**Hand-over note after the site visit: six-wheeled outdoor inspection robot**

The customer patrols substations and pipe yards for other firms. He wants an unmanned, battery-driven, six-wheeled robot that drives its rounds by itself, day and night, and sends back ordinary and heat pictures. We would build 40 a year.

What he needs:

- Sites have gravel, mud and banks of 20 degrees. It must climb, descend and park on these fully loaded, and pass over rubble 100 mm high.
- Pace on the level: 6 km/h. One charge lasts an eight-hour shift of mixed driving and stops.
- It carries 150 kg of his own instruments along its sides. On a bad day they may all be on one side.
- The cameras look over cabinets, so they sit at least 1.6 m up, and see all round, up and down.
- Gates are 1.9 m wide and 2.2 m high, and it may be steering as it goes through. His trailer takes 2.7 m of length and 900 kg without the instruments.
- It turns round in a 9 m bay without ploughing up the gravel.
- It stays outside in rain and dust: IP55.
- Anyone beside it, or the operator at a distance, can stop it. It must not restart by itself. A dead robot has to be towed out and lashed down.

His fitters look after ordinary vehicles. They want wearing parts from a trade counter and no special tools for running repairs.

Cost matters, but not above all: a middle-priced product. It must survive years of patrols.

We are a sheet-metal and welding shop. At 40 a year no moulds, castings or press tools of our own will pay, and we don't make gears, motors or electronics.

# The design

**What the bank asks of each wheel**

I start with 650 kg for the robot and 150 kg of instruments. On 20 degrees, 800 kg pulls back with 800 × 9.81 × sin 20° = 2,684 N. Soft ground, at a tenth of what presses on it, adds 737 N. On a 317.5 mm tyre radius, shared by six, that is 3,421 × 0.3175 / 6 = 181 N m a wheel.

A 1.5 kW servo gives 4.8 N m. Through a 50:1 reducer at 90% that makes 216 N m, and 3,000 rpm becomes 60 rpm, or 7.2 km/h. If only four of the wheels were driven, each would need 272 N m, beyond this drive's rating, so all six are driven. An 8 N m spring brake on each motor holds 400 N m at the wheel; parking laden on the bank needs 142.

The drive could sit in the wheel. It weighs 17 kg, more than the rim and tyre together, and its encoder, brake and leads would live in the mud. I keep it in the hull and send the torque out through a half shaft with two booted joints. Wheels, ball joints, brake calipers and shock absorbers are quad-bike or small-car sizes that the customer's fitters can buy.

**Turning without ploughing**

Skid steering needs no linkage. But with 1,308 N on each wheel and a friction of 0.7, dragging the end axles sideways takes 0.7 × 1,308 × 4 × 0.85 = 3,113 N m. At a half track of 0.61 m that is about 270 N m a wheel, above the rating, and it tears up the gravel. So the front wheels steer, by a bought electric rack.

Turning one parked wheel takes 0.7 × 1,308 × √(0.245²/8 + 0.075²) = 105 N m. At full lock the levers shrink to about 74 and 103 mm, so the rack pushes 2.4 kN. It is rated at 5.

**Keeping six wheels on the ground**

Rigid axles would lift wheels on rubble. Each wheel gets two equal, parallel wishbones, 300 mm long, with 80 mm of bump and 60 of droop. Half shaft and front tie rod are also 300 mm and swing with them, so the shaft hardly plunges and the steering stays true. The middle and rear toe links are anchored outside the hull and measure 265 mm. That costs up to about 0.8 degree of toe at full bump, which I accept.

The strut stands on the lower front leg, a 31.75 × 3.2 mm square tube in S355; the other legs are lighter. The hub is the piece I worry about. A 4 kN side blow at the tyre gives 1,270 N m. The 35 mm journal, with its serration taken as a 23 mm bore, has a modulus of 3,424 mm³, hence 371 MPa. S355 would yield, so the hub is turned from hardened and tempered 42CrMo4, good for 550.

**One box for load, batteries and weather**

An open tube frame would need a second skin to keep out water. I make the hull itself the frame: 3 mm S355 floor, sides and bulkheads, 360 mm wide, just enough for the battery packs and their screw ears. Square tubes along its top edges carry six outriggers, and these carry the side pods.

With all 150 kg on one side and a 2 g bump, each of three outriggers, sharing evenly, takes 981 N at 495 mm. Its 38.1 × 2.3 mm tube sees about 135 MPa, within S235. The middle and rear outriggers stand in line with bulkheads and have gussets. The front pair has neither, and its joints to the frame are still to be worked out; until then heavy instruments belong further back.

Deck and hood are aluminium 5052, mostly 1.9 mm, to keep weight off the top. The low nose takes stones, so it is bare stainless steel with no paint to chip. The bumpers are bent tube on folded steel stays. At peak torque the wheels could push with 6 × 400 / 0.3175 = 7.6 kN if the tyres gripped, and the bolted stays are meant to fold before the hull does.

**Seeing over the cabinets**

A single post would put the camera head's whole moment into one spot of a thin roof. An arch of two square-tube hoops turns it into push and pull at feet 612 mm apart, on a channel under the roof. The tilt axis is 1,853 mm up.

Pan and tilt use self-locking worm drives rated at 5 N m. The tilting cameras weigh an estimated 4.4 kg; 30 mm off balance they need 1.3 N m. Panning on the bank, the whole head, about 9.4 kg, needs 0.9. A slip ring lets the head turn without end, and tilt reaches 90 degrees each way. One lidar on a turret looks all round, though the arch legs and the whip antenna shade narrow sectors behind, and the satellite antenna hides some of the ground ahead; a second, low in front, sees that ground. Radar, sonars and a driving camera sit on each bumper.

**Power, heat and stopping**

Two 51.2 V, 100 Ah packs hold 10.2 kWh. All drivers at rated current draw 6 × 40 + 20 = 260 A, and the packs are rated for 400 together. Two fans blow 300 m³/h through filters, down a duct into the rear bay, forward past drives and packs, and out through the roof. That air carries 100 W/K, so an estimated 2.2 kW of loss at full output warms it by 22 K.

Long power leads lie in cleats and pass edged openings. Front and rear brake hoses are clipped under the upper wishbones, with slack left for lock and droop. Two roof buttons, a wireless stop and a watchdog board feed a safety relay. It drops the contactors and the torque, the spring brakes close, and only the reset button allows a restart. For towing, outside 24 V lifts the brakes while someone holds an enabling grip.

**Making 40 a year**

Most sheets are laser-cut and folded, so shapes are flat facets with straight bends and few gauges. Tubes are sawn or bent. Lugs are drilled first and welded on an aligning bar; bearing and taper seats are finished after welding, because welding moves them. Turning and milling are kept mostly for the camera head, the hubs, and the round pieces and seats of wishbones and knuckles.

The hull is welded and powder-coated. Drives and rack are lowered in, then each corner goes on as a bench-built unit. Batteries, trays, nose, deck, bumpers and shelf follow; the hood arrives complete, and its leads are plugged in through the roof hatch. Screwed side panels reach the power box and brake reservoir.

**Check against the brief**

- Gate: met for height, and for width straight ahead. 1,480 mm wide straight ahead and about 1,690 at full lock, but a full-lock turn sweeps about 1.8 m before tyre scrub, so steering through is to be tested; 1,930 mm high, 1,971 with the cameras tilted up.
- Length: met, 2,392 mm over the bumper cameras.
- Mass: 650 kg is my design figure. Adding up the pieces gives nearer 734, still under 900; to be weighed. At that mass the bank needs 200 N m a wheel, only 7% inside the rating.
- Pace and climb: pace met by calculation, 7.2 km/h. The climb isn't shown yet: 200 of 216 N m rests on estimates, and the tyres need a grip of 0.46. It is to be tested on a soft bank; if torque runs short, a higher reduction can trade spare pace for it.
- Descent: provided for with a limit, and to be tested. If full packs refuse the returned energy, the resistors take 2 kW for good, against about 3.9 at 2 m/s on soft ground, at the added-up mass. A long laden descent is slowed to 1 m/s; on hard ground that still returns up to 2.7 kW, so the hydraulic brakes must take the rest.
- Rubble: met at a crawl with the load spread evenly. The nose is 161 mm up; 150 kg sinks it by about 18 mm, leaving some 143 before the tyres squash. At full bump only about 80 are left, so for more than a crawl the nose must be raised or the bump travel shortened; speed over rubble and a lopsided load are to be tested.
- Instruments: the outrigger tubes carry 150 kg by calculation if it is spread along a pod, but the front pair's joints aren't yet shown to hold, and may need a bulkhead and gussets. Fixing the instruments is still missed: the pods' mounting holes have to be laid out from the customer's list of instruments, and the model has none yet.
- Shift: 10.2 kWh against 8 kWh at an average of 1 kW; that average, and what aged or cold packs still give, are to be tested.
- Turning: about 7 m across before tyre scrub; to be tested on gravel, since the middle and rear wheels don't steer.
- Cameras: met, 1.85 m, endless pan. Ordinary pictures at night are open: the model has no lamp, so one must be added unless the customer's sites are lit.
- Rounds: sensors, computer and radio are in the model; the driving software has yet to be specified and proved.
- Years of patrols: not shown. My strength sums are for single loads; fatigue of hubs, wishbones and outrigger welds must be worked out before release.
- IP55: designed for, with foam seals squeezed from 6.4 to 4 mm; to be tested.
- Stopping: provided for; the circuit is to be tested on stands.
- Towing and lashing: provided for, with two eyes at the rear and one on each side; to be tested.
- Trade parts: missed for the brake discs. Tyres, bearings, bushes, ball joints, brake pads and springs are trade items. A spring wound to our own drawing would leave the fitters waiting for us, so I take a catalogue coil-over spring: 57 mm bore, 254 mm long when free, 35 N/mm. The discs still come from us, and each is trapped behind the hub's flange and comes off only with a press. A bought disc that unscrews with ordinary spanners has to come off outward, past a flange 136 mm across, and the caliper has only 16 mm between disc and rim. The choice of disc, its seat on the hub, the hub's strength and the caliper mounting have to be worked out together before release; the model doesn't have this yet. Changing a battery is a workshop job, since hood, shelf and tray come off first; wheel bearings and ball joints need a press too. The customer must be asked whether his fitters can live with that.
- Price: not costed. Bought parts and shop hours must be added up before release, to see whether it is still middle-priced.

design.py (build123d, millimetres) builds the pieces and their assembly, and ends with product, the parts list, where each made piece names the folder of its shop programs. Its other words: bodies: what moves as one, the first standing still; joins: how the copies of a body hold; joints: a tree, each at 0 in the pose drawn; stops: copies that meet at the end of a range; loops: pins that close a linkage; rolls: how it runs on the floor; springs: their two ends; cables: drawn only; order: each copy with the way it comes from, and how far; show: about six seconds of the product at work; along: threaded on before the wire is fixed; carries: the load of its use; yearly: how many are made in a year; spec: the ratings, loads, sizes and flows of such a product; drives: what moves each axis; tools: tool points with their payload. Part 1 of 6:

FILE: design.py
"""Six-wheeled outdoor inspection robot: x to its left, y rearward, z up, origin on the ground under the front axle."""

import math
from collections import namedtuple

from build123d import *


X, Y, Z = Vector(1, 0, 0), Vector(0, 1, 0), Vector(0, 0, 1)
CLEAR = {3: 3.4, 4: 4.5, 5: 5.5, 6: 6.6, 8: 9, 10: 11, 12: 13}  # clearance holes, ISO 273 medium
CLINCH_HOLE, RIVET_HOLE, RIVET_HEAD, RIVET_SINK = {4: 5.4, 5: 6.4, 6: 8.7}, 9, 13, 11  # clinch nuts, and M6 rivet nuts
T_THIN, T_SKIN, T_END, T_HULL, T_LUG, T_KNUCKLE, T_DISC = 1.21, 1.9, 2.66, 3.04, 4.76, 15.88, 3
LIGHT_WALL = 1.6  # of the tubes that carry no suspension
FOAM, FOAM_GAP = 6.4, 4  # foam tape is squeezed by 2.4, down to the spacer heads of the rivet nuts
GASKET, GASKET_GAP = 1, 0.8  # flat rubber is squeezed by 20%

# Wheels
TYRE_R, TYRE_HALF, LUG_PAIRS = 317.5, 122, 11
BEAD_R, FLANGE_R, WELL_R, RIM_HALF, RIM_WALL = 152, 166, 138, 92, 3
WHEEL_X, AXLE_PITCH, AXLE_Z = 610, 850, TYRE_R
AXLES = (0, AXLE_PITCH, 2 * AXLE_PITCH)
LENGTH = AXLES[-1]
STUD_PCD = 110  # quad-bike pattern 4/110
STUD_SEAT, STUD_L, WHEEL_NUT_H = 12, 42, 12  # knurled M10 x 1.25 studs, and their nuts

# Suspension: equal, parallel wishbones
KINGPIN_X, ARM, BALL_RISE = 535, 300, 107.5
PIVOT_X, LOWER_Z, UPPER_Z = KINGPIN_X - ARM, AXLE_Z - BALL_RISE, AXLE_Z + BALL_RISE
BUMP, DROOP = 15.5, 11.5  # degrees, for +80 and -60 mm at the wheel
SPRUNG_LEG, SPRUNG_WALL = 31.75, 3.2
LOWER_LEG, UPPER_LEG, LEG_WALL = 25.4, 22.225, 2.3
EYE_D, EYE_BORE, BUSH_FLANGE, PIVOT_SLEEVE, SLEEVE_OUT = 34.925, 24, 1.5, 16, 2
EYE_L, LONG_EYE_L = 40, 48  # upper and lower; each leg's saddle lies in the middle of its eye, and leaves 5.5 or more of land for the weld
Leg = namedtuple("Leg", "pivot_y root_y cup_y z eye size wall", defaults=(LEG_WALL,))  # the eye's middle, and where the leg's axis meets eye and cup
LEGS = {"Lower front leg": Leg(-86.5, -90, -7.5, LOWER_Z, LONG_EYE_L, SPRUNG_LEG, SPRUNG_WALL), "Lower rear leg": Leg(110, 115, 9, LOWER_Z, LONG_EYE_L, LOWER_LEG),
        "Upper front leg": Leg(25, 27, -9, UPPER_Z, EYE_L, UPPER_LEG), "Upper rear leg": Leg(140, 148, 9, UPPER_Z, EYE_L, UPPER_LEG)}
FORK_OVER, LUG_HOLE = 2 * SLEEVE_OUT + 0.4, 10.3  # the lugs are welded on a bar with spacers so much longer than the eye; the bolt draws them onto the sleeve
CUP_D, CUP_BORE, CUP_MOUTH = 47.625, 36, 32
CUP_BACK, JOINT_BACK, JOINT_FRONT, CUP_FRONT = -23, -18, 10, 17  # from the ball's centre toward its stud
JOINT_CLIP_W, JOINT_CLIP_D = 1.5, 38  # DIN 472, 36 x 1.5
BALL_R, BALL_NECK, BALL_SHOULDER, BALL_THREAD = 14, 15, 24, 14  # ball joints and track rod ends have the same stud
TAPER_D, TAPER, BALL_TIP = 18, 1 / 8, BALL_SHOULDER + T_KNUCKLE + 16
SHOCK_Y, SHOCK_FORK = -50, 32
SHOCK_SEAT_BEND, SHOCK_RING_W, SHOCK_SLEEVE = 6, 26, 18
SHOCK_LOW, SHOCK_TOP = Vector(423, SHOCK_Y, 246), Vector(285, SHOCK_Y, 603)
SHOCK_L, SHOCK_WAY = (SHOCK_TOP - SHOCK_LOW).length, (SHOCK_TOP - SHOCK_LOW).normalized()
SPRING_FROM, SPRING_L, SPRING_FREE, SPRING_D, SPRING_WIRE, SPRING_COILS = 138, 212, 254, 77, 10, 9
SHOCK_TUBE = 255
TAB, TAB_RISE = 20, {LOWER_Z: 16, UPPER_Z: 33}  # each lug is located by a tab in a slot of the hull side

# Knuckle and hub, along the axle
WEB_X = 571
BEARING_X, BEARING_BORE, BEARING_D, BEARING_W, BEARING_SEAT = WEB_X + T_KNUCKLE, 35, 64, 37, 63.97  # the seat is N7
INNER_RING_D, HUB_SHOULDER, BELL_SHOULDER, HUB_FILLET = 49, 48, 46, 3  # the inner ring's corners clear the journal's fillet
HUB_FLANGE_X, HUB_FACE_X, RIM_DISC, HUB_D, HUB_PILOT = 635, 651, 4, 136, 60
HUB_HOLE, HUB_HOLE_PCD = 30, 96  # lightening holes between the studs
SPLINE_D, SPLINE_ROOT, SPLINE_TEETH = 23, 20.5, 12
DISC_D, CALIPER_BOLTS = 210, ((-80, -25), (-80, 25))
ROD_Y, ROD_OUT_X = 105, 515
TIE_IN_X, TOE_IN_X, TOE_SHOULDER = ROD_OUT_X - ARM, 250, 30  # the inner balls; a tie rod is as long as the wishbones
ROD_D, ROD_BALL, SOCKET_R, ROD_THREAD, ROD_THREAD_L = 16, 12, 17, 16, 18
ROD_Z = AXLE_Z + T_KNUCKLE / 2 + BALL_SHOULDER
RACK_D, RACK_CASE, RACK_TRAVEL = 25, 122, 50
RACK_HALF = RACK_CASE + RACK_TRAVEL  # the ground bar fills its seals from lock to lock; centred, it passes between the hull sides with 5 to spare at each end
TIE_SHOULDER = TIE_IN_X - RACK_HALF
INNER_BEND, OUTER_BEND = 16, 36  # degrees that the inner and the outer constant-velocity joint bend
CV_R, CV_TRACK, CV_BALL, CV_CAGE, CV_FLANGE, CV_PCD = 34, 24, 17, 8, 42, 90
PLUNGE = 10  # the inner joint slides this far each way
DRIVE_SPIGOT, DRIVE_BOLTS, DRIVE_O_RING, CORD = 112, 52, 116, 2
RACK_TUBE, RACK_HOLE, SPIGOT_D, SPIGOT_L, BREATHER = 40, 50, 63.5, 20, 4
TOE_BOSS_D, TOE_BOSS_L = 31.75, 32

# Hull and frame
HULL_X, FLOOR_Z, DECK, HULL_Y = 180, 192, 897, -170
WALL_X, FLOOR_TOP, FRONT_Y = HULL_X - T_HULL, FLOOR_Z + T_HULL, HULL_Y - T_END
TUBE, TUBE_WALL, SILL, TOP_PLATE = 38.1, 2.3, 31.75, 80
FRAME_TOP = DECK - T_SKIN - FOAM_GAP
HULL_TOP = FRAME_TOP - TUBE
POST_L = HULL_TOP - UPPER_Z - SILL / 2
BEAM_X = WALL_X + TUBE / 2
EAR_X, RIB_Z, RIB_DEEP, RIB_TIP = 300, (707, 787), 50, 14  # the end plates' ears, and the ribs behind them, above and below the bumper's bolts
RAIL_CAP, RAIL_VENTS = 22, [(s * (HULL_X + SILL / 2), UPPER_Z) for s in (1, -1)]  # the end plates reach so far round the middle of each pivot rail
BULKHEAD_Y, WINDOW, WINDOW_Z, WINDOW_R = (-93, 150, 757, 1000, 1607), (290, 390), 625, 30
OUTRIGGER_Y, OUTRIGGER_SCREW_X = (80, 758, 1608), 552
BRACED_Y = [y + T_HULL / 2 for y in BULKHEAD_Y[2::2]]  # the bulkheads that are in line with outriggers
GUSSET, GUSSET_R, GUSSET_TOE, GUSSET_SNIPE = (150, 70), 210, 4, 6
CAP_END, CAP_WAIST = (120, 16), (70, 10)  # a bulkhead's cap tapers between these corners
RACK_BOLTS = [(x, ROD_Z + z) for x in (-92, 92) for z in (-35, 35)]
RACK_RIB, RACK_RIB_Z = 22, [ROD_Z + s * 50 for s in (-1, 1)]  # below and above the rack's screws, with room for weld and socket
BAY_Y, BATTERY, BATTERY_FEET, BATTERY_EAR = (455, 1305), (300, 540, 250), [(x, y) for y in (-100, 100) for x in (-163, 163)], 4
FLOOR_RIB, BATTERY_PLUG = 25.4, (70, 34, 30)  # the packs stand clear of the belly on cross ribs
DATA_SOCKET_Y = -48  # beside each pack's plug
PACK_LEAD, FEED_LEAD, DRIVER_LEAD, CHOPPER_LEAD, RESISTOR_LEAD, SERVICE_LEAD = 13, 20, 12, 14, 12, 7  # diameters
TRAY_Z, TRAY_L, TRAY_ROOM, TRAY_LUG = 520, 570, 3, (20, 40, 7.94)
TRAY_SCREWS = [(s * (WALL_X - TRAY_LUG[0] / 2 - 2), y) for y in (-200, 200) for s in (1, -1)]
SLOTS, UNIT_EARS = [(-75, -185), (75, -185), (-75, 0), (-75, 185), (75, 185)], 80
SLOT_WINDOW = (70, 120)  # lets the air at the base of each unit
HAND_HOLE, HAND_HOLE_X = (120, 150), 80  # over each pack's plug
GROMMET_HOLE, SMALL_GROMMET, LEAD_HOLE, LEAD_PCD = 25, 10.5, (-100, 760), 15
PLUG_HOLE = 20  # passes an M12, RJ45 or TNC plug; a split grommet closes it round the lead
SIDE_HOLES = [(y + 82, 500) for y in (0, LENGTH)]  # for the brake hoses, over the middle of the upper wishbones
HOSE_D, HOSE_CLIP_X, HOSE_CLIP_DROP, HOSE_CLIP_W, HOSE_CLIP_T = 7, (350, 440), 22, 12, 0.5  # two clips hold each hose under the upper front leg
HOLDER_RISE, HOLDER_PITCH, HOLDER_Y = 28, 15, (705, 1055, 1555)  # the packs' plus leads run down the middle of the trays
ISOLATOR_Z, TOW_EYE_T, TOW_EYE_Z = TRAY_Z + HOLDER_RISE, 6.35, 320
TOW_EYE_ROOT, SIDE_EYE_ROOT = 96, 80

# Nose: the corners of its left half
NOSE_Y = FRONT_Y - T_SKIN
NOSE_TOP, NOSE_BROW, NOSE_CHIN, NOSE_FOOT = (286, NOSE_Y, 672), (217, -249, 524), (173, -249, 284), (165, -212, 163)
NOSE_WAIST, NOSE_HEEL, NOSE_HIP_Z = (NOSE_TOP[0], -188, 515), (277, -152, 216), 438
SKIRT_END = -102
NOSE_SCREW_Z, NOSE_SCREW_BACK = (607, 531, 499, 456, 420, 360, 300, 240), 11
CARRIER_Y, CARRIER_Z = -132, (228, 660)
WEB_WINDOW, WEB_WINDOW_Z = (56, 130), (330, 555)
SHROUD_Y, SHROUD_SCREWS = (-100, 15), [(-116, 560), (-116, 640)]

# Decks, side pods and bumpers
DECK_X, FASCIA_SEAM, FASCIA_LOW, FASCIA_CORNER = 635, 810, 705, 755
CREASE_X, FASCIA_SWEEP = 285, 3  # outside the stays, band and fascia are swept back by so many degrees
POD_X, POD_IN, POD_Y, POD_TOP, POD_LOW = 712, 622, 50, 930, 788
POD_WINDOWS, POD_WINDOW, RECESS_DEEP = (290, 1100), (300, 104), 48
PANEL_HOLE = 22.5  # IEC 60947-5-1
PANEL_HOLES = (-70, 70)  # reset button and charge socket on the left, brake release socket and key switch on the right
POD_MID = (POD_TOP + POD_LOW) / 2
DOOR, DOOR_SCREWS = (440, 124), [(y, z) for y in (-205, 205) for z in (-42, 42)]
HANDLE_Z, HANDLE_SCREWS = -25, (-45, 45)
END_Y = POD_Y - T_LUG - 1
TOP_PLATE_SCREWS, BEAM_SCREW_Y = [(x, -110) for x in (-120, 120)], (30, 1670)
DECK_WELL = 72  # the deck is open this far past the end axles, so that each drive lifts out
RAIL_D, RAIL_WALL, RAIL_BEND, RAIL_X, RAIL_Y = 31.75, LIGHT_WALL, 65, 693, -294
RAIL_Z = {"upper": (820, 834, 912), "lower": (674, 682, 775), "rear lower": (674, 745, 775)}  # in the middle, at the corner, at the pod
END_BOLT, END_LEAD = (690, 818), (653, 842)
PLATE_X, PLATE_Y = 290, RAIL_Y - RAIL_D / 2
PLATE_Z = (RAIL_Z["upper"][0] + RAIL_Z["lower"][0]) / 2
LOUVRE, LOUVRES = (72, 12, 5), [(x, 21 * k - 50) for x in (-178, 178) for k in range(6)]
RADAR_Z, RADAR_SCREWS = 764, [(x, z) for x in (-61, 61) for z in (-25, 25)]
SONAR_X, SONAR_Z, EYE_CAMERA_Z, BUMPER_LEAD = 264, 714, 704, (-52, 707)
STAY_PITCH, STAY_BEND = 44, 10
STAY_BOLTS = [(s * 248, PLATE_Z + z) for s in (1, -1) for z in (-STAY_PITCH / 2, STAY_PITCH / 2)]

# Hood, turret and side boxes
HOOD_FOOT = DECK + FOAM_GAP + T_HULL
HOOD_LINE = [(-20, HOOD_FOOT), (41, 1141), (151, 1194), (1500, 1194), (1835, HOOD_FOOT)]
ROOF_X, ROOF_Z, HOOD_LEAN = 398, HOOD_LINE[2][1], 0.36
ROOF = ROOF_Z + T_SKIN
SEAL_LINE, TAPE = [(230, -157), (230, -36), (523, -36), (523, 1852)], 24  # the left half, round plinth and hood
(TONGUE_X, _), (_, SEAL_FRONT), _, (SEAL_X, SEAL_REAR) = SEAL_LINE
HOOD_SCREWS = [(s * x, y) for s in (1, -1) for x, y in (*SEAL_LINE, (TONGUE_X, SEAL_REAR), *(((TONGUE_X + SEAL_X) / 2, y) for y in (SEAL_FRONT, SEAL_REAR)), *((SEAL_X, 175 + 275 * k) for k in range(6)))]
HATCH_Y, HATCH = 870, (570, 370)  # over the shelf, measured between its screws
HATCH_SCREWS = [(HATCH[0] * (k / 5 - 0.5), s * HATCH[1] / 2) for k in range(6) for s in (1, -1)] + [(s * HATCH[0] / 2, t * HATCH[1] / 6) for s in (1, -1) for t in (1, -1)]
PANEL, PANEL_AT, PANEL_T, PANEL_SEAM, PANEL_LAND, PANEL_RIM = (530, 202), (535, 1057), 2.66, 1.5, 28, 10  # a flush service panel in each side of the hood
PANEL_SCREWS = [((PANEL[0] - PANEL_LAND) * (k / 4 - 0.5), s * (PANEL[1] - PANEL_LAND) / 2) for k in range(5) for s in (1, -1)]
STOP_AT = (372, 935)
LIFTING_EYES = [(s * 330, y) for y in (520, 1390) for s in (1, -1)]  # evenly about the hood's centre of mass
PUCKS = [(s * 120, 1420) for s in (1, -1)]  # the cellular antenna, and that of the wireless stop
WING_Z, WING_END = 953, 147
PLINTH_TOP, PLINTH_LIDAR_Y, ROOF_LIDAR_Y = 962, -92, 455
TURRET_Y, TURRET_BAND, TURRET_REAR = 345, 26, 635
TURRET_FACE = [(220, ROOF), (220, 1304), (132, 1497)]
TURRET_CHAMFER, TURRET_LEAD = 18, (0, 565)
TURRET_EYES, TURRET_EYE = (57, 1436), (26, 38)
STEREO_POSTS, BOSS_D, BOSS_L = 25, 12.7, 9
BOX_Y, BOX_TOP, BOX_IN, BOX_POST = (150, 560), 990, (548, 572), (598, 130)
BOX_MID = sum(BOX_Y) / 2
MAST_FOOT, WHIP = 0.5, (372, 700)  # the mast stands half way up the hood's chamfer
MAST_PCD, MAST_FLANGE = 60, 6
FAN, FAN_DEEP, FAN_X, FAN_SCREW, COWL, COWL_H, COWL_FLOOR = 180, 60, 110, 76, 210, 80, 4
DUCT_X, DUCT_Y, DUCT_FOOT, DUCT_NOTCH, DUCT_LEAD_Z = 235, 1530, DECK + FOAM_GAP + 1, (44, 44), 990  # leads both fans' air down into the rear bay
VENT, VENT_H, VENT_HOLE, VENT_SCREW, VENT_MAT, VENT_MAT_T = 320, 60, 220, 124, 230, 20  # the air leaves through the hatch
SHELF_Y, SHELF_L, SHELF_X = LENGTH / 2, 1400, 215  # it covers the deck's well but for the end bays, so that the air runs the length of the hull
WELL_X, NOTCH_X, WIDE_NOTCH, WIDE_NOTCH_Y, NOTCH, NOTCH_Y = WALL_X + 1, 120, 220, 565, 100, 1350  # one wide notch beside the power box, and one at each side further back
EDGING_LIP, EDGING_WALL = 6, 2
POWER_BOX, POWER_AT, GLAND_PITCH, GLAND_L = (210, 350, 105), (345, 620), 35, 22  # on the deck behind the left service panel
POWER_FEET, DECK_LEAD = [(x, y) for x in (-113, 113) for y in (-168, 168)], (POWER_AT[0] + 2.5 * GLAND_PITCH, 360)
CLEAT_Y, CLEAT_RISE, EDGE_CLEAT_X, EDGE_PITCH = (900, 1070, 1240), 26, 205, 20  # each lead is cleated again where it goes over the well's edge
LANES = (SERVICE_LEAD, PACK_LEAD, DRIVER_LEAD, DRIVER_LEAD, CHOPPER_LEAD, FEED_LEAD)  # behind the power box, from the inside outward
FEED_X, FEED_Y, FEED_CLEAT_Y, FEED_CLEAT_Z = DECK_LEAD[0], BULKHEAD_Y[-1] + T_HULL + CLEAT_RISE, (1390, 1540), 842
CHOPPER_CLEAT = (320, 1420)
RESISTOR, RESISTOR_AT, RESISTOR_BOSS = (400, 110, 56), (1300, 600), 15.875  # outside each hull side, on bosses as long as they are thick
RESISTOR_FEET, RESISTOR_DROP = [(x, y) for x in (-210, 210) for y in (-40, 40)], (236, 1470)
PENDANT_D, PENDANT_L, PENDANT_Z, PENDANT_RISE, PENDANT_CLIPS, LOCKER_LEAD = 36, 150, -26, 23, (-45, 45), (110, 14)  # in the right locker
BRAKE_AT, BRAKE_FEET = (-340, 560), [(x, y) for x in (-44, 44) for y in (-UNIT_EARS, UNIT_EARS)]  # on the deck behind the right service panel
HOSE_X, HOSE_HOLDER_Y, HOSE_DROP = -306, (170, 900, 1220, 1540), 135  # the brake hoses go down behind the drives
SHELF_SLOTS = {"Converter 12 V": [(110, 270)], "Lidar interface": [(-100, 250), (0, 300)], "Computer": [(-10, 510)],
               "Network switch": [(-110, 770)], "Safety relay": [(2, 770)], "Satellite receiver": [(110, 770)], "Stop receiver": [(8, 1010)], "Radio": [(110, 1010)],
               "Release relay": [(-110, 1190)], "Fan controller": [(60, 1200)], "Brake chopper": [(20, 1420)]}
SHELF_UNITS = [spot for spots in SHELF_SLOTS.values() for spot in spots]
BOARD, BOARD_T, BOARD_AT, BOARD_POSTS = (120, 90), 1.6, (-100, 960), [(x, y) for x in (-55, 55) for y in (-40, 40)]
BOARD_PLUGS = {"J1": (-44, 37), "J2": (-20, -37), "J3": (30, 37)}  # pin 1 of each
Unit = namedtuple("Unit", "w h fins ways")
UNITS = {"Wheel driver": Unit(116, 48, 7, 5), "Steering driver": Unit(100, 40, 6, 4), "Converter 24 V": Unit(100, 42, 8, 7), "Converter 12 V": Unit(100, 42, 8, 6),
         "Vehicle controller": Unit(110, 38, 0, 9), "Computer": Unit(230, 62, 16, 16), "Network switch": Unit(110, 36, 0, 6), "Safety relay": Unit(100, 75, 0, 9),
         "Satellite receiver": Unit(100, 44, 0, 3), "Stop receiver": Unit(70, 36, 0, 2), "Radio": Unit(110, 40, 6, 4), "Lidar interface": Unit(70, 26, 0, 3),
         "Release relay": Unit(90, 40, 0, 5), "Fan controller": Unit(70, 26, 0, 4), "Brake chopper": Unit(110, 44, 6, 4)}
SOCKET_Y, SOCKET_H = 45, 10
Gland = namedtuple("Gland", "at way across", defaults=(24,))  # M20; M32 for the lead from the isolator
GLANDS = [*(Gland((-POWER_BOX[0] / 2, GLAND_PITCH * (k - 4), 56), -X) for k in range(8)),
          *(Gland((GLAND_PITCH * (k - 2.5), POWER_BOX[1] / 2, CLEAT_RISE - FOAM_GAP), Y, 34 if k == 5 else 24) for k in range(6)),
          *(Gland((GLAND_PITCH * k, -POWER_BOX[1] / 2, 56), -Y) for k in (2.5, 0, -2.5))]
BRAKE_PORTS = [(x, 58, 58) for x in (11, 21, 31, 41)]
SHELF_SCREWS = [(s * BEAM_X, y) for s in (1, -1) for y in (200, 440, 690, 885, 1080, 1280, 1500)]

# Arch and pan-tilt head
HOOP, HOOP_WALL, HOOP_BEND, ARCH_Y, ARCH_DEPTH = 31.75, LIGHT_WALL, 80, 1210, 240
ARCH_LINE = [(306, ROOF + GASKET_GAP + T_LUG), (306, 1262), (196, 1683)]  # the hoop's centre line
ARCH_TOP = ARCH_LINE[2][1] + HOOP / 2 + T_THIN
ARCH_FOOT, ARCH_BOLTS = (80, ARCH_DEPTH + 20), [(x, y) for x in (-25, 25) for y in (-60, 60)]
PAN_PCD, PAN_FLANGE, SPINDLE, SPINDLE_BORE = 84, 12, 25, 16
PAN_RING_D, PAN_SEAT, PAN_RING_W, PAN_RING_Z, PAN_CLIP_D = 52, 51.98, 20.6, 4.6, 55  # bearing 3205 in an N7 seat, over a circlip DIN 472, 52 x 2
PAN_THREAD, PAN_NUT_H, V_RING_SEAT, V_RING_H = 24, 9, 95, 9
RING_D, RING_SEAT, RING_W, RING_FLANGE = 37, 36.98, 7, 1.5  # bearings F6805 in N7 seats
NECK = 18
BLOCK_Z = ARCH_TOP + PAN_FLANGE + 1 + NECK
BLOCK_W, BLOCK_H, BLOCK_L, BLOCK_WALL = 165.1, 177.8, 148, 9.53
TILT_Z = 1853
TILT_STOP, STOP_PIN, STOP_PIN_L, STOP_PIN_IN, STOP_R = 95, 5, 16, 6.5, 31  # the controller keeps within 90 degrees
WORM_BOLTS, WORM_L, WORM_PILOT = 28, 36, 2
COVER_SCREWS = [(x * (BLOCK_W - BLOCK_WALL) / 2, z) for x in (1, -1) for z in (68, 31, -68)]
CAP_W, CAP_LIP, CAP_SCREWS = 160, 36, (-40, 40)
TILT_HUB_X, TILT_HUB_L, TILT_HUB_PCD = BLOCK_W / 2 + RING_FLANGE + 0.5, 11, 40
CASE_W, CASE_H, CASE_CHAMFER, CASE_EDGE, CASE_L, CASE_WALL = 124, 148, 36, 2, 156, 4
CASE_X = TILT_HUB_X + TILT_HUB_L + GASKET_GAP + CASE_W / 2
VISOR_SCREWS = (-42, 42)
CASE_SCREWS = [(x * 39, y * 51) for x in (1, -1) for y in (1, -1)]


# ---------------------------------------------------------------- ways of building

Sheet = namedtuple("Sheet", "facets out t r", defaults=(T_SKIN, 2))
Fold = namedtuple("Fold", "parent child start end along angle")


def mirrored(points):
    """The same corners on the other side of x = 0."""
    return [(-p[0], *p[1:]) for p in points]


def whole(half):
    """An outline from its half."""
    return [*half, *mirrored(half)[::-1]]


def other_hand(sheet):
    return sheet._replace(facets=[mirrored(f) for f in sheet.facets], out=Vector(*mirrored([tuple(sheet.out)])[0]))


def sides(corners):
    return list(zip(corners, corners[1:] + corners[:1]))


def normal_of(corners):
    return sum((a.cross(b) for a, b in sides(corners)), Vector()).normalized()


def flats_and_folds(sheet):
    """A folded sheet is given by the facets of one face; the metal lies on the side 'out' of the first. A facet is bent from the
    first earlier one that shares an edge with it, other shared edges are seams. Gives what stays flat of each facet, and the folds."""
    rings = [[Vector(p) for p in facet] for facet in sheet.facets]
    if normal_of(rings[0]).dot(sheet.out) < 0:
        rings[0].reverse()
    back, links = [[0] * len(ring) for ring in rings], []
    for child, ring in enumerate(rings):
        shared = [(k, i, a, b) for k in range(child) for i, (a, b) in enumerate(sides(rings[k])) if a in ring and b in ring]
        for n, (parent, i, a, b) in enumerate(shared):
            if (a, b) in sides(ring):
                ring.reverse()
            j, along = ring.index(b), (b - a).normalized()
            up, turned = normal_of(rings[parent]), normal_of(ring)
            angle = math.copysign(up.get_angle(turned), along.cross(turned).dot(up))
            back[parent][i] = back[child][j] = 0.2 if n else (sheet.r + sheet.t * (angle > 0)) * math.tan(math.radians(abs(angle)) / 2)
            if not n:
                links.append((parent, i, child, j, along, angle))
    flats = []
    for ring, steps in zip(rings, back):
        inward = [normal_of(ring).cross(b - a).normalized() for a, b in sides(ring)]
        flats.append([])
        for k, corner in enumerate(ring):
            u, v, c = inward[k - 1], inward[k], inward[k - 1].dot(inward[k])
            flats[-1].append(corner + (u * (steps[k - 1] - c * steps[k]) + v * (steps[k] - c * steps[k - 1])) / (1 - c * c))
    return flats, [Fold(p, c, sides(flats[p])[i], sides(flats[c])[j][::-1], along, angle) for p, i, c, j, along, angle in links]


def fold_up(sheet):
    """Adds the folded sheet: its flats, and a round bend between each two."""
    flats, folds = flats_and_folds(sheet)
    solids = [Solid.extrude(Face(Wire.make_polygon(flat)), normal_of(flat) * sheet.t) for flat in flats]
    for fold in folds:
        up = normal_of(flats[fold.parent])
        axis = Axis(fold.start[0] + up * (sheet.r + sheet.t if fold.angle > 0 else -sheet.r), fold.along * -math.copysign(1, fold.angle))
        slips = [fold.along * (q - p).dot(fold.along) for p, q in zip(fold.start, fold.end)]
        sections = []
        for k in range(7):
            a, b = (p + slip * (k / 6) for p, slip in zip(fold.start, slips))
            sections.append(Wire.make_polygon([a, b, b + up * sheet.t, a + up * sheet.t]).rotate(axis, abs(fold.angle) * k / 6))
        square = max(slip.length for slip in slips) < 1e-6
        solids.append(Solid.revolve(Face(sections[0]), abs(fold.angle), axis) if square else Solid.make_loft(sections))
    add(solids[0].fuse(*solids[1:], tol=1e-4) if folds else solids[0])


def prism(outline, start, end, plane=Plane.XY, mode=Mode.ADD, round_by=0):
    with BuildSketch(plane.offset(start)) as sketch:
        Polygon(*outline, align=None)
        if round_by:
            fillet(sketch.vertices(), round_by)
    extrude(sketch.sketch, end - start, dir=plane.z_dir, mode=mode)


def oblong(w, h, x=0, y=0):
    return [(x - w / 2, y - h / 2), (x + w / 2, y - h / 2), (x + w / 2, y + h / 2), (x - w / 2, y + h / 2)]


def block(w, d, z0, z1, x=0, y=0, round_by=0, mode=Mode.ADD):
    prism(oblong(w, d, x, y), z0, z1, mode=mode, round_by=round_by)


def spin(profile, mode=Mode.ADD):
    """Revolves an outline of (radius, z) about z."""
    with BuildSketch(Plane.XZ) as sketch:
        Polygon(*profile, align=None)
    revolve(sketch.sketch, Axis.Z, mode=mode)


def rods(d, starts, along, length, mode=Mode.ADD):
    with Locations(*[Plane(Vector(p), z_dir=along).location for p in starts]):
        Cylinder(d / 2, length, align=(Align.CENTER, Align.CENTER, Align.MIN), mode=mode)


def bores(d, starts, along, depth):
    rods(d, starts, along, depth, Mode.SUBTRACT)


def holes(d, spots, along=Z, reach=12):
    """Holes through a sheet at those spots."""
    bores(d, [Vector(p) - along * reach for p in spots], along, 2 * reach)


def blind_holes(d, starts, along, depth):
    """That deep, and ending in the drill's point."""
    bores(d, starts, along, depth)
    with Locations(*[Plane(Vector(p) + along * depth, z_dir=along).location for p in starts]):
        Cone(d / 2, 0, 0.3 * d, align=(Align.CENTER, Align.CENTER, Align.MIN), mode=Mode.SUBTRACT)


def on_circle(pcd, count=4, first=45, z=0):
    return [(pcd / 2 * math.cos(a), pcd / 2 * math.sin(a), z) for a in (math.radians(first + 360 * k / count) for k in range(count))]


def square_of(half, z=0):
    return [(x, y, z) for x in (-half, half) for y in (-half, half)]


def hexagon(across, z0, z1, mode=Mode.ADD):
    prism([p[:2] for p in on_circle(across / math.cos(math.pi / 6), 6, 0)], z0, z1, mode=mode)


def grown(half, by):
    """A square-cornered outline from its half, moved outward; the last corner is the rear one."""
    return whole([(x + by, y - by) for x, y in half[:-1]] + [(half[-1][0] + by, half[-1][1] + by)])


def square_tube(size, wall, length):
    with BuildSketch() as section:
        RectangleRounded(size, size, wall + 0.5)
        RectangleRounded(size - 2 * wall, size - 2 * wall, 0.5, mode=Mode.SUBTRACT)
    extrude(section.sketch, length)


def frame_at(origin, z=Z, x=None):
    return Plane(origin=Vector(origin), z_dir=z, x_dir=x or (Y if abs(Vector(z).X) > 0.999 else X)).location


def both(origin, z=Z, x=None):
    """A place on the left and its image on the right, for a piece that is symmetric about its own XZ plane."""
    left = Plane(frame_at(origin, z, x))
    return [left.location, frame_at(*(Vector(-v.X, v.Y, v.Z) for v in (left.origin, left.z_dir, left.x_dir)))]


def corners(origin, z=Z, x=None, axles=AXLES):
    """The same place at each wheel: front left, front right, middle left and so on."""
    return [Pos(0, y, 0) * place for y in axles for place in both(origin, z, x)]


def flanks(x, y, z):
    """Upright on the left and on the right side, facing out."""
    return [frame_at((s * x, y, z), X * s, Y * s) for s in (1, -1)]


def facing(x, y, z):
    """Upright, facing forward."""
    return frame_at((x, y, z), -Y, X)


def ends(*places):
    """Those places at the front, and turned about at the rear."""
    return [*places, *(Pos(0, LENGTH, 0) * Rot(0, 0, 180) * place for place in places)]


def within(places, spots, z=Z):
    return [place * frame_at(spot, z) for place in places for spot in spots]


# ---------------------------------------------------------------- hull and frame, welded

HULL_L = LENGTH - 2 * HULL_Y


def make_hull_floor():
    with BuildPart() as floor:
        block(2 * HULL_X, HULL_L, 0, T_HULL, y=LENGTH / 2)
    return floor.part


def make_floor_rib():
    with BuildPart() as rib:
        square_tube(FLOOR_RIB, LEG_WALL, 2 * WALL_X)
        with Locations(*[frame_at((FLOOR_RIB / 2, 0, WALL_X + x), X) for x, _ in BATTERY_FEET[:2]]):
            CounterSinkHole(RIVET_HOLE / 2, RIVET_SINK / 2, LEG_WALL + 1, 90)
    return rib.part


def tow_eye(root, lap=0):
    """For towing and lashing; it takes a 3.25 t shackle."""
    with BuildPart() as eye:
        with BuildSketch() as outline:
            Polygon((-lap, -root / 2), (62, -22), (62, 22), (-lap, root / 2), align=None)
            fillet(outline.vertices().group_by(Axis.X)[-1], 24)
        extrude(outline.sketch, TOW_EYE_T / 2, both=True)
        holes(28, [(32, 0)])
    return eye.part


def make_tow_eye():
    return tow_eye(TOW_EYE_ROOT)


def make_side_tow_eye():
    """It lies across the top of the pivot rail, and is welded to the rail and to the hull side."""
    return tow_eye(SIDE_EYE_ROOT, SILL)


def make_hull_side():
    with BuildPart() as side:
        prism([(HULL_Y, FLOOR_TOP), (HULL_Y + HULL_L, FLOOR_TOP), (HULL_Y + HULL_L, HULL_TOP), (HULL_Y, HULL_TOP)], 0, T_HULL)
        holes(DRIVE_SPIGOT + 0.5, [(y, AXLE_Z) for y in AXLES])
        holes(CLEAR[8], [(axle + y, AXLE_Z + z) for axle in AXLES for y, z, _ in square_of(DRIVE_BOLTS)])
        holes(RACK_HOLE, [(ROD_Y, ROD_Z)])
        holes(GROMMET_HOLE, SIDE_HOLES)
        holes(CLINCH_HOLE[5], SHROUD_SCREWS)
        lugs = [(leg.pivot_y, leg.eye + FORK_OVER, leg.z + TAB_RISE[leg.z]) for leg in LEGS.values()] + [(SHOCK_Y, SHOCK_FORK, SHOCK_TOP.Z)]
        tabs = [(axle + y + s * (fork + T_LUG) / 2, z) for axle in AXLES for y, fork, z in lugs for s in (1, -1)] + [(axle + ROD_Y, ROD_Z) for axle in AXLES[1:]]
        with BuildSketch() as slots, Locations(*tabs):
            Rectangle(T_LUG + 0.3, TAB + 0.3)
        extrude(slots.sketch, T_HULL, mode=Mode.SUBTRACT)
        for z in RIB_Z:
            for y in (HULL_Y, HULL_Y + HULL_L):
                block(2 * RIB_DEEP + 0.3, T_LUG + 0.3, 0, T_HULL, y, z, mode=Mode.SUBTRACT)
    return side.part


def make_end_plate():
    """It closes both pivot rails. Their vents let the air out in welding and stoving; cavity wax is then sprayed in, and they are plugged."""
    edge, cap = HULL_X + 6, RAIL_VENTS[0][0] + RAIL_CAP
    half = [(edge, FLOOR_Z), (edge, UPPER_Z - 2 * RAIL_CAP), (cap, UPPER_Z - RAIL_CAP), (cap, UPPER_Z + RAIL_CAP), (edge, UPPER_Z + 2 * RAIL_CAP), (edge, 610), (EAR_X, 695), (EAR_X, FRAME_TOP - 1)]
    with BuildPart() as plate:
        prism(whole(half), 0, T_END, round_by=3)
        holes(CLEAR[8], STAY_BOLTS)
        holes(GROMMET_HOLE, [LEAD_HOLE, (0, ISOLATOR_Z)])
        holes(SMALL_GROMMET, RAIL_VENTS)
    return plate.part


def make_end_rib():
    """Runs behind the end plate from stay to stay, through slots in the hull sides. The robot's own push, 7.6 kN, brings a pair to 60 MPa."""
    with BuildPart() as rib:
        prism(whole([(EAR_X - 5, 0), (EAR_X - 5, RIB_TIP), (HULL_X + 10, RIB_DEEP)]), -T_LUG / 2, T_LUG / 2)
    return rib.part


def make_bulkhead():
    with BuildPart() as plate:
        prism(whole([(WALL_X, FLOOR_TOP), (WALL_X, FRAME_TOP - T_HULL)]), 0, T_HULL)
        prism(oblong(*WINDOW, y=WINDOW_Z), 0, T_HULL, mode=Mode.SUBTRACT, round_by=WINDOW_R)
        prism(oblong(150, 150, y=310), 0, T_HULL, mode=Mode.SUBTRACT, round_by=30)
        holes(CLEAR[8], RACK_BOLTS)
    return plate.part


def make_rack_rib():
    """Stands on edge behind the ends of the rack's feet, and takes their pull and push to the hull sides."""
    with BuildPart() as rib:
        block(2 * WALL_X, RACK_RIB, -T_HULL / 2, T_HULL / 2, y=RACK_RIB / 2)
    return rib.part


def make_bulkhead_cap():
    """Ties the tops of the frame beams together between two outriggers; its waist clears the main feed."""
    quarter = [CAP_WAIST, CAP_END, (WALL_X, CAP_END[1])]
    with BuildPart() as cap:
        prism(whole([*((x, -y) for x, y in quarter), *quarter[::-1]]), 0, T_HULL)
    return cap.part


BEAM_SCREWS = sorted({*BEAM_SCREW_Y, *(y for _, y in SHELF_SCREWS)})
OUTRIGGER_X = BEAM_X + TUBE / 2
OUTRIGGER_L = POD_X - T_SKIN - OUTRIGGER_X
POD_L = LENGTH - 2 * (POD_Y + T_LUG)


def make_frame_beam():
    with BuildPart() as beam:
        square_tube(TUBE, TUBE_WALL, HULL_L)
        bores(RIVET_HOLE, [(TUBE / 2, 0, y - HULL_Y) for y in BEAM_SCREWS], -X, TUBE_WALL + 1)
    return beam.part


def make_top_plate():
    with BuildPart() as plate:
        block(2 * WALL_X, TOP_PLATE, 0, T_HULL, y=HULL_Y + TOP_PLATE / 2)
        holes(RIVET_HOLE, TOP_PLATE_SCREWS)
    return plate.part


def make_pivot_rail():
    """Runs through the upper lugs, and takes their pull to the bulkheads."""
    with BuildPart() as rail:
        square_tube(SILL, LEG_WALL, HULL_L)
    return rail.part


def make_outrigger():
    with BuildPart() as beam:
        square_tube(TUBE, TUBE_WALL, OUTRIGGER_L)
        bores(RIVET_HOLE, [(TUBE / 2, 0, OUTRIGGER_SCREW_X - OUTRIGGER_X)], -X, TUBE_WALL + 1)
    return beam.part


def make_outrigger_gusset():
    """Props frame beam and outrigger on a bulkhead. Its hollow edge leaves a soft toe on the outrigger's wall; its corner is sniped for the hull side's seam."""
    out, down = GUSSET
    with BuildPart() as gusset:
        with BuildSketch():
            with BuildLine():
                straight = Polyline((out, -GUSSET_TOE), (out, 0), (GUSSET_SNIPE, 0), (0, -GUSSET_SNIPE), (0, -down), (GUSSET_TOE, -down))
                RadiusArc(straight @ 1, straight @ 0, GUSSET_R)
            make_face()
        extrude(amount=T_HULL / 2, both=True)
    return gusset.part


def make_shock_post():
    """Stands between two shock lugs and carries their moment up into the frame beam."""
    with BuildPart() as post:
        square_tube(SILL, LEG_WALL, POST_L)
    return post.part


def make_side_rail():
    with BuildPart() as rail:
        square_tube(SILL, LIGHT_WALL, POD_L)
    return rail.part


def channel(line, y0, y1):
    """Facets of a section of (x, z) that runs along y."""
    return [[(a[0], y0, a[1]), (b[0], y0, b[1]), (b[0], y1, b[1]), (a[0], y1, a[1])] for a, b in zip(line, line[1:])]


POD_SKIN_X = POD_X - T_SKIN
POD = Sheet(channel([(POD_X - 50, POD_LOW + T_SKIN), (POD_SKIN_X, POD_LOW + T_SKIN), (POD_SKIN_X, POD_TOP - T_SKIN), (POD_IN + T_SKIN, POD_TOP - T_SKIN), (POD_IN + T_SKIN, FRAME_TOP)],
                    POD_Y + T_LUG, POD_Y + T_LUG + POD_L), -Z)


def make_left_pod():
    with BuildPart() as pod:
        fold_up(POD)
        for y in POD_WINDOWS:
            prism(oblong(*POD_WINDOW, y, POD_MID), POD_X - 4, POD_X + 1, Plane.YZ, Mode.SUBTRACT, 6)
        holes(CLINCH_HOLE[4], [(POD_X, POD_WINDOWS[1] + y, POD_MID + z) for y, z in DOOR_SCREWS], X, 4)
    return pod.part


def make_right_pod():
    return mirror(make_left_pod(), Plane.YZ)


RECESS_HALF = POD_WINDOW[0] / 2 + 4
RECESS = Sheet(channel([(-RECESS_HALF, 0), (-RECESS_HALF, -RECESS_DEEP), (RECESS_HALF, -RECESS_DEEP), (RECESS_HALF, 0)], -64, 64), -X)


def make_recess():
    with BuildPart() as tray:
        fold_up(RECESS)
        holes(PANEL_HOLE, [(x, 0, -RECESS_DEEP) for x in PANEL_HOLES])
    return tray.part


def make_locker():
    with BuildPart() as tray:
        fold_up(RECESS)
        holes(PLUG_HOLE, [(LOCKER_LEAD[0], -LOCKER_LEAD[1], -RECESS_DEEP)])
    return tray.part


END_PLATE = oblong(POD_X - POD_IN, POD_TOP - POD_LOW + SILL, (POD_X + POD_IN) / 2, (POD_TOP + POD_LOW - SILL) / 2)


def lead_slot():
    """A grommet's hole that is open to the plate's inner edge, so that a lead goes in and out with its plug on."""
    holes(SMALL_GROMMET, [END_LEAD])
    block(40, 5, 0, T_LUG, END_LEAD[0] - 20, END_LEAD[1], mode=Mode.SUBTRACT)


def make_pod_end():
    with BuildPart() as plate:
        prism(END_PLATE, 0, T_LUG, round_by=3)
        holes(CLEAR[10], [END_BOLT])
        lead_slot()
    return plate.part


def make_pod_door():
    with BuildPart() as door:
        block(*DOOR, 0, T_SKIN, round_by=6)
        holes(CLEAR[4], DOOR_SCREWS)
        holes(CLEAR[6], [(x, HANDLE_Z) for x in HANDLE_SCREWS])
    return door.part


def make_lower_lug():
    out = PIVOT_X - HULL_X
    with BuildPart() as lug:
        prism([(-out, -42), (8, -17), (17, -7), (17, 7), (8, LOWER_Z - FLOOR_Z), (-out, LOWER_Z - FLOOR_Z)], -T_LUG / 2, T_LUG / 2)
        block(2 * T_HULL, TAB, -T_LUG / 2, T_LUG / 2, -out, -TAB_RISE[LOWER_Z])
        holes(LUG_HOLE, [(0, 0)])
    return lug.part


def make_upper_lug():
    out = PIVOT_X - HULL_X
    with BuildPart() as lug:
        prism([(-out, -54), (8, -17), (17, -7), (17, 7), (8, 18), (-out, 38)], -T_LUG / 2, T_LUG / 2)
        block(2 * T_HULL, TAB, -T_LUG / 2, T_LUG / 2, -out, -TAB_RISE[UPPER_Z])
        block(2 * SILL, SILL + 0.3, -T_LUG / 2, T_LUG / 2, -out, mode=Mode.SUBTRACT)
        holes(LUG_HOLE, [(0, 0)])
    return lug.part


def make_shock_lug():
    out = SHOCK_TOP.X - HULL_X
    with BuildPart() as lug:
        prism([(-out, -55), (8, -16), (17, -7), (17, 7), (8, 16), (-out, 55)], -T_LUG / 2, T_LUG / 2)
        block(2 * T_HULL, TAB, -T_LUG / 2, T_LUG / 2, -out)
        holes(LUG_HOLE, [(0, 0)])
    return lug.part


def make_toe_web():
    """Stands on the hull side under the pivot rail, and holds a toe link's boss in its slot; its own y is upward."""
    out, rail, r = TOE_IN_X - TOE_SHOULDER - HULL_X, UPPER_Z - SILL / 2 - ROD_Z, TOE_BOSS_D / 2
    with BuildPart() as web:
        prism([(0, -80), (8, -80), (out - 5, -r - 10), (out - 5, r + 10), (SILL - 4, rail), (0, rail)], -T_LUG / 2, T_LUG / 2)
        block(2 * T_HULL, TAB, -T_LUG / 2, T_LUG / 2)
        block(2 * TOE_BOSS_L, TOE_BOSS_D + 0.3, -T_LUG / 2, T_LUG / 2, out, mode=Mode.SUBTRACT)
    return web.part


def make_toe_boss():
    return ring(TOE_BOSS_D, ROD_THREAD, TOE_BOSS_L)


def make_gaiter_spigot():
    return ring(SPIGOT_D, SPIGOT_D - 2 * LEG_WALL, SPIGOT_L)


def make_resistor_boss():
    return ring(RESISTOR_BOSS, 6, RESISTOR_BOSS)


# ---------------------------------------------------------------- nose and shrouds, bare stainless

def across(a, b):
    """The facet between two corners on the left and their images."""
    return whole([a, b])


def on_facet(facet, y, z):
    plane = Plane(Vector(facet[0]), z_dir=normal_of([Vector(p) for p in facet]))
    return tuple(plane.intersect(Axis((0, y, z), X)))


def toward(a, b, distance):
    """Steps back from a corner, to leave room for the sheet that meets it and for the weld."""
    return tuple(Vector(a) + (Vector(b) - Vector(a)).normalized() * distance)


NOSE_HIP = on_facet([NOSE_BROW, NOSE_CHIN, NOSE_HEEL], NOSE_HEEL[1], NOSE_HIP_Z)
NOSE_TOE, NOSE_RELIEF = toward(NOSE_HEEL, NOSE_FOOT, 6), toward(NOSE_FOOT, NOSE_HEEL, 10)
NOSE_NOTCH = [(HULL_X + 10, y, z) for _, y, z in (NOSE_TOE, toward(NOSE_FOOT, NOSE_HEEL, 82))]  # where its sole passes the hull
NOSE = Sheet([across(NOSE_BROW, NOSE_CHIN), across(NOSE_TOP, NOSE_BROW), across(NOSE_CHIN, NOSE_FOOT),
              whole([NOSE_FOOT, (NOSE_FOOT[0], *NOSE_RELIEF[1:]), NOSE_RELIEF, NOSE_TOE, *NOSE_NOTCH])], -Y)
CHEEK = Sheet([[NOSE_BROW, NOSE_CHIN, NOSE_HEEL, NOSE_HIP], [NOSE_BROW, NOSE_HIP, NOSE_WAIST], [NOSE_CHIN, toward(NOSE_FOOT, NOSE_CHIN, 7), toward(NOSE_FOOT, NOSE_HEEL, 11), NOSE_HEEL]], -Y)
TEMPLE = Sheet([[NOSE_BROW, NOSE_WAIST, NOSE_TOP]], -Y)


def make_nose():
    with BuildPart() as nose:
        fold_up(NOSE)
    return nose.part


def make_left_cheek():
    with BuildPart() as cheek:
        fold_up(CHEEK)
    return cheek.part


def make_right_cheek():
    return mirror(make_left_cheek(), Plane.YZ)


def make_left_temple():
    with BuildPart() as temple:
        fold_up(TEMPLE)
    return temple.part


def make_right_temple():
    return mirror(make_left_temple(), Plane.YZ)


NOSE_EDGE = [NOSE_TOP, NOSE_WAIST, NOSE_HIP, NOSE_HEEL]


def on_edge(z, back=0):
    """The nose's rear edge at that height, moved back along the skirt, and the way that the skirt faces there."""
    a, b = next((Vector(a), Vector(b)) for a, b in zip(NOSE_EDGE, NOSE_EDGE[1:]) if b[2] <= z)
    return a + (b - a) * ((a.Z - z) / (a.Z - b.Z)) + Y * back, (b - a).cross(Y).normalized()


def strip(edge, end):
    """Facets from a line of corners back to that y."""
    return [[a, b, (b[0], end, b[2]), (a[0], end, a[2])] for a, b in zip(edge, edge[1:])]


CARRIER_EDGE = [tuple(on_edge(z, 1)[0]) for z in (CARRIER_Z[1], NOSE_WAIST[2], NOSE_HIP_Z, CARRIER_Z[0])]
SKIRT, CARRIER = Sheet(strip(NOSE_EDGE, SKIRT_END), X), Sheet(strip(CARRIER_EDGE, CARRIER_Y), -X, T_HULL, 3)
NOSE_SCREWS = [on_edge(z, NOSE_SCREW_BACK) for z in NOSE_SCREW_Z]


def nose_strip(sheet, hole):
    with BuildPart() as band:
        fold_up(sheet)
        for spot, out in NOSE_SCREWS:
            holes(hole, [spot], out, 4)
    return band.part


def make_left_skirt():
    return nose_strip(SKIRT, CLEAR[5])


def make_right_skirt():
    return mirror(make_left_skirt(), Plane.YZ)

def make_left_carrier():
    return nose_strip(CARRIER, CLINCH_HOLE[5])


def make_right_carrier():
    return mirror(make_left_carrier(), Plane.YZ)


def make_carrier_web():
    low = CARRIER_Z[0] + 12
    with BuildPart() as web:
        prism([(HULL_X, CARRIER_Z[1]), *((x - 0.5, z) for x, _, z in (*CARRIER_EDGE[:-1], on_edge(low)[0])), (HULL_X, low)], 0, T_HULL)
        block(2 * SILL + 1, SILL + 1, 0, T_HULL, HULL_X, UPPER_Z, mode=Mode.SUBTRACT)
        for z in WEB_WINDOW_Z:
            block(*WEB_WINDOW, 0, T_HULL, PIVOT_X, z, 20, Mode.SUBTRACT)
    return web.part


SHROUD_X, SHROUD_EDGE = HULL_X + T_SKIN, [(402, 497), (312, 661)]
SHROUD = Sheet([[(x, SHROUD_Y[0], z) for x, z in [(SHROUD_X, 661), (SHROUD_X, 535), (290, 535), (330, 456), *SHROUD_EDGE]],
                *channel(SHROUD_EDGE, *SHROUD_Y), *channel([(SHROUD_X, 661), (SHROUD_X, 535)], SHROUD_Y[0], SHROUD_Y[0] - 28)], Y)


def make_left_shroud():
    with BuildPart() as shroud:
        fold_up(SHROUD)
        holes(CLEAR[5], [(HULL_X, y, z) for y, z in SHROUD_SCREWS], X, 4)
    return shroud.part


def make_right_shroud():
    return mirror(make_left_shroud(), Plane.YZ)


# ---------------------------------------------------------------- decks and bumpers; the rear ones are the front ones turned about, but for the lower rail

DECK_HALF, DECK_UNDER = POD_IN - 2, DECK - T_SKIN
FASCIA_Y = FRONT_Y - T_SKIN  # clear of the welded hull but for its pads; band and fascia are stitch-welded from behind, so that their seam shows
STAY_Y = FASCIA_Y - T_SKIN


def swept(x):
    """The fascia's inner face at that x."""
    return FASCIA_Y + max(abs(x) - CREASE_X, 0) * math.tan(math.radians(FASCIA_SWEEP))


def creased(wing):
    """The middle facet and both swept ones, from the left one's outline of (x, z), which starts and ends on the crease."""
    left = [(x, swept(x), z) for x, z in wing]
    return [across(left[0], left[-1]), left, mirrored(left)]


END_BAND = Sheet([*creased([(CREASE_X, DECK_UNDER), (DECK_X, DECK_UNDER), (DECK_X, FASCIA_SEAM), (CREASE_X, FASCIA_SEAM)]),
                  *(f for s in (1, -1) for f in channel([(s * DECK_X, FASCIA_SEAM), (s * DECK_X, DECK_UNDER), (s * DECK_HALF, DECK_UNDER)], swept(DECK_X), END_Y))], -Y)
FASCIA = Sheet([*creased([(CREASE_X, FASCIA_SEAM), (DECK_X, FASCIA_SEAM), (DECK_X, FASCIA_CORNER), (DECK_X - 14, FASCIA_CORNER), (490, FASCIA_LOW), (CREASE_X, FASCIA_LOW)]),
                *(f for x in (DECK_X, -DECK_X) for f in channel([(x, FASCIA_SEAM), (x, FASCIA_CORNER)], swept(DECK_X), END_Y))], -Y)
RIM_SCREWS = [(s * BEAM_X, y) for s in (1, -1) for y in BEAM_SCREW_Y] + [*TOP_PLATE_SCREWS, *((x, LENGTH - y) for x, y in TOP_PLATE_SCREWS)]
DECK_SCREWS = RIM_SCREWS + [(s * OUTRIGGER_SCREW_X, y) for s in (1, -1) for y in OUTRIGGER_Y]
UNIT_FEET = [(at[0] + x, at[1] + y) for at, feet in ((POWER_AT, POWER_FEET), (BRAKE_AT, BRAKE_FEET)) for x, y in feet]
PENDANT_LEAD = (-DECK_LEAD[0], POD_WINDOWS[1] + LOCKER_LEAD[0])
BOX_POSTS = [(s * BOX_POST[0], BOX_MID + y) for s in (1, -1) for y in (-BOX_POST[1], BOX_POST[1])]


def make_end_band():
    with BuildPart() as band:
        fold_up(END_BAND)
    return band.part


def make_fascia():
    with BuildPart() as fascia:
        fold_up(FASCIA)
        holes(CLEAR[8], [(x, FRONT_Y, z) for x, z in STAY_BOLTS], Y)
        holes(40, [(LEAD_HOLE[0], FRONT_Y, LEAD_HOLE[1])], Y)
    return fascia.part


def make_fascia_pad():
    with BuildPart() as pad:
        block(50, STAY_PITCH + 28, 0, T_SKIN, round_by=6)
        holes(CLEAR[8], [(0, s * STAY_PITCH / 2) for s in (1, -1)])
    return pad.part


def make_deck():
    front = [(x, swept(x) - T_SKIN) for x in (CREASE_X, DECK_HALF)]
    with BuildPart() as deck:
        prism(whole(front + [(x, LENGTH - y) for x, y in front[::-1]]), 0, T_SKIN)
        block(2 * WELL_X, LENGTH + 2 * DECK_WELL, 0, T_SKIN, y=LENGTH / 2, round_by=8, mode=Mode.SUBTRACT)
        holes(CLEAR[6], DECK_SCREWS + SHELF_SCREWS)
        holes(RIVET_HOLE, HOOD_SCREWS + UNIT_FEET)
        holes(GROMMET_HOLE, whole([DECK_LEAD, RESISTOR_DROP]))
        holes(PLUG_HOLE, [PENDANT_LEAD])
        holes(CLINCH_HOLE[6], BOX_POSTS)
    return deck.part


UPSTAND, UPSTAND_WALL, UPSTAND_X, UPSTAND_Y, UPSTAND_L = 19.05, 1.6, 483, 22, 1786


def make_upstand():
    """Bonded to the deck just inside the hood's seal: it keeps the deck flat between the screws, and turns water back."""
    with BuildPart() as tube:
        square_tube(UPSTAND, UPSTAND_WALL, UPSTAND_L)
    return tube.part


def tape(outside, inside, screws):
    """A closed loop of foam tape, punched where it passes the rivet nuts."""
    with BuildPart() as seal:
        prism(outside, (FOAM_GAP - FOAM) / 2, (FOAM_GAP + FOAM) / 2)
        prism(inside, -FOAM, FOAM, mode=Mode.SUBTRACT)
        holes(RIVET_HEAD + 0.4, screws)
    return seal.part


def make_deck_seal():
    return tape(oblong(2 * BEAM_X + TAPE, HULL_L - 4, y=LENGTH / 2), oblong(2 * BEAM_X - TAPE, HULL_L - 2 * TOP_PLATE + 8, y=LENGTH / 2), RIM_SCREWS + SHELF_SCREWS)


def rail_line(which):
    middle, corner, end = RAIL_Z[which]
    return whole([(RAIL_X, POD_Y - T_LUG, end), (RAIL_X, -35, end), (RAIL_X, -262, corner), (PLATE_X + 15, RAIL_Y, middle)])


def bumper_rail(which):
    line = rail_line(which)
    with BuildPart() as rail:
        with BuildLine() as path:
            FilletPolyline(*line, radius=RAIL_BEND)
        with BuildSketch(Plane(line[0], z_dir=-Y)):
            Circle(RAIL_D / 2)
            Circle(RAIL_D / 2 - RAIL_WALL, mode=Mode.SUBTRACT)
        sweep(path=path.line)
    return rail.part


def make_upper_rail():
    return bumper_rail("upper")


def make_lower_rail():
    return bumper_rail("lower")


def make_rear_lower_rail():
    return bumper_rail("rear lower")


def make_rail_foot():
    with BuildPart() as plate:
        prism([(max(x, DECK_X + 5), z) for x, z in END_PLATE], 0, T_LUG, round_by=3)
        with BuildSketch() as slot, Locations(END_BOLT):
            SlotOverall(CLEAR[10] + 6, CLEAR[10])
        extrude(slot.sketch, T_LUG, mode=Mode.SUBTRACT)
        holes(6, [(RAIL_X, RAIL_Z[which][2]) for which in ("upper", "lower")])  # vents for welding
        lead_slot()
    return plate.part


STAY_HALF = (RAIL_Z["upper"][0] - RAIL_Z["lower"][0] - RAIL_D) / 2
STAY_L = STAY_Y - PLATE_Y
STAY = Sheet(channel([(-58, T_LUG), (-T_LUG, T_LUG), (-T_LUG, STAY_L)], -STAY_HALF, STAY_HALF), -Z, T_LUG, STAY_BEND)


def make_bumper_stay():
    """In a crash it gives at its wide bend, from 16 kN on the bumper, before the ribbed hull does at 50."""
    with BuildPart() as stay:
        fold_up(STAY)
        holes(CLEAR[8], [(STAY_BOLTS[0][0] - PLATE_X, z) for z in (-STAY_PITCH / 2, STAY_PITCH / 2)])
    return stay.part
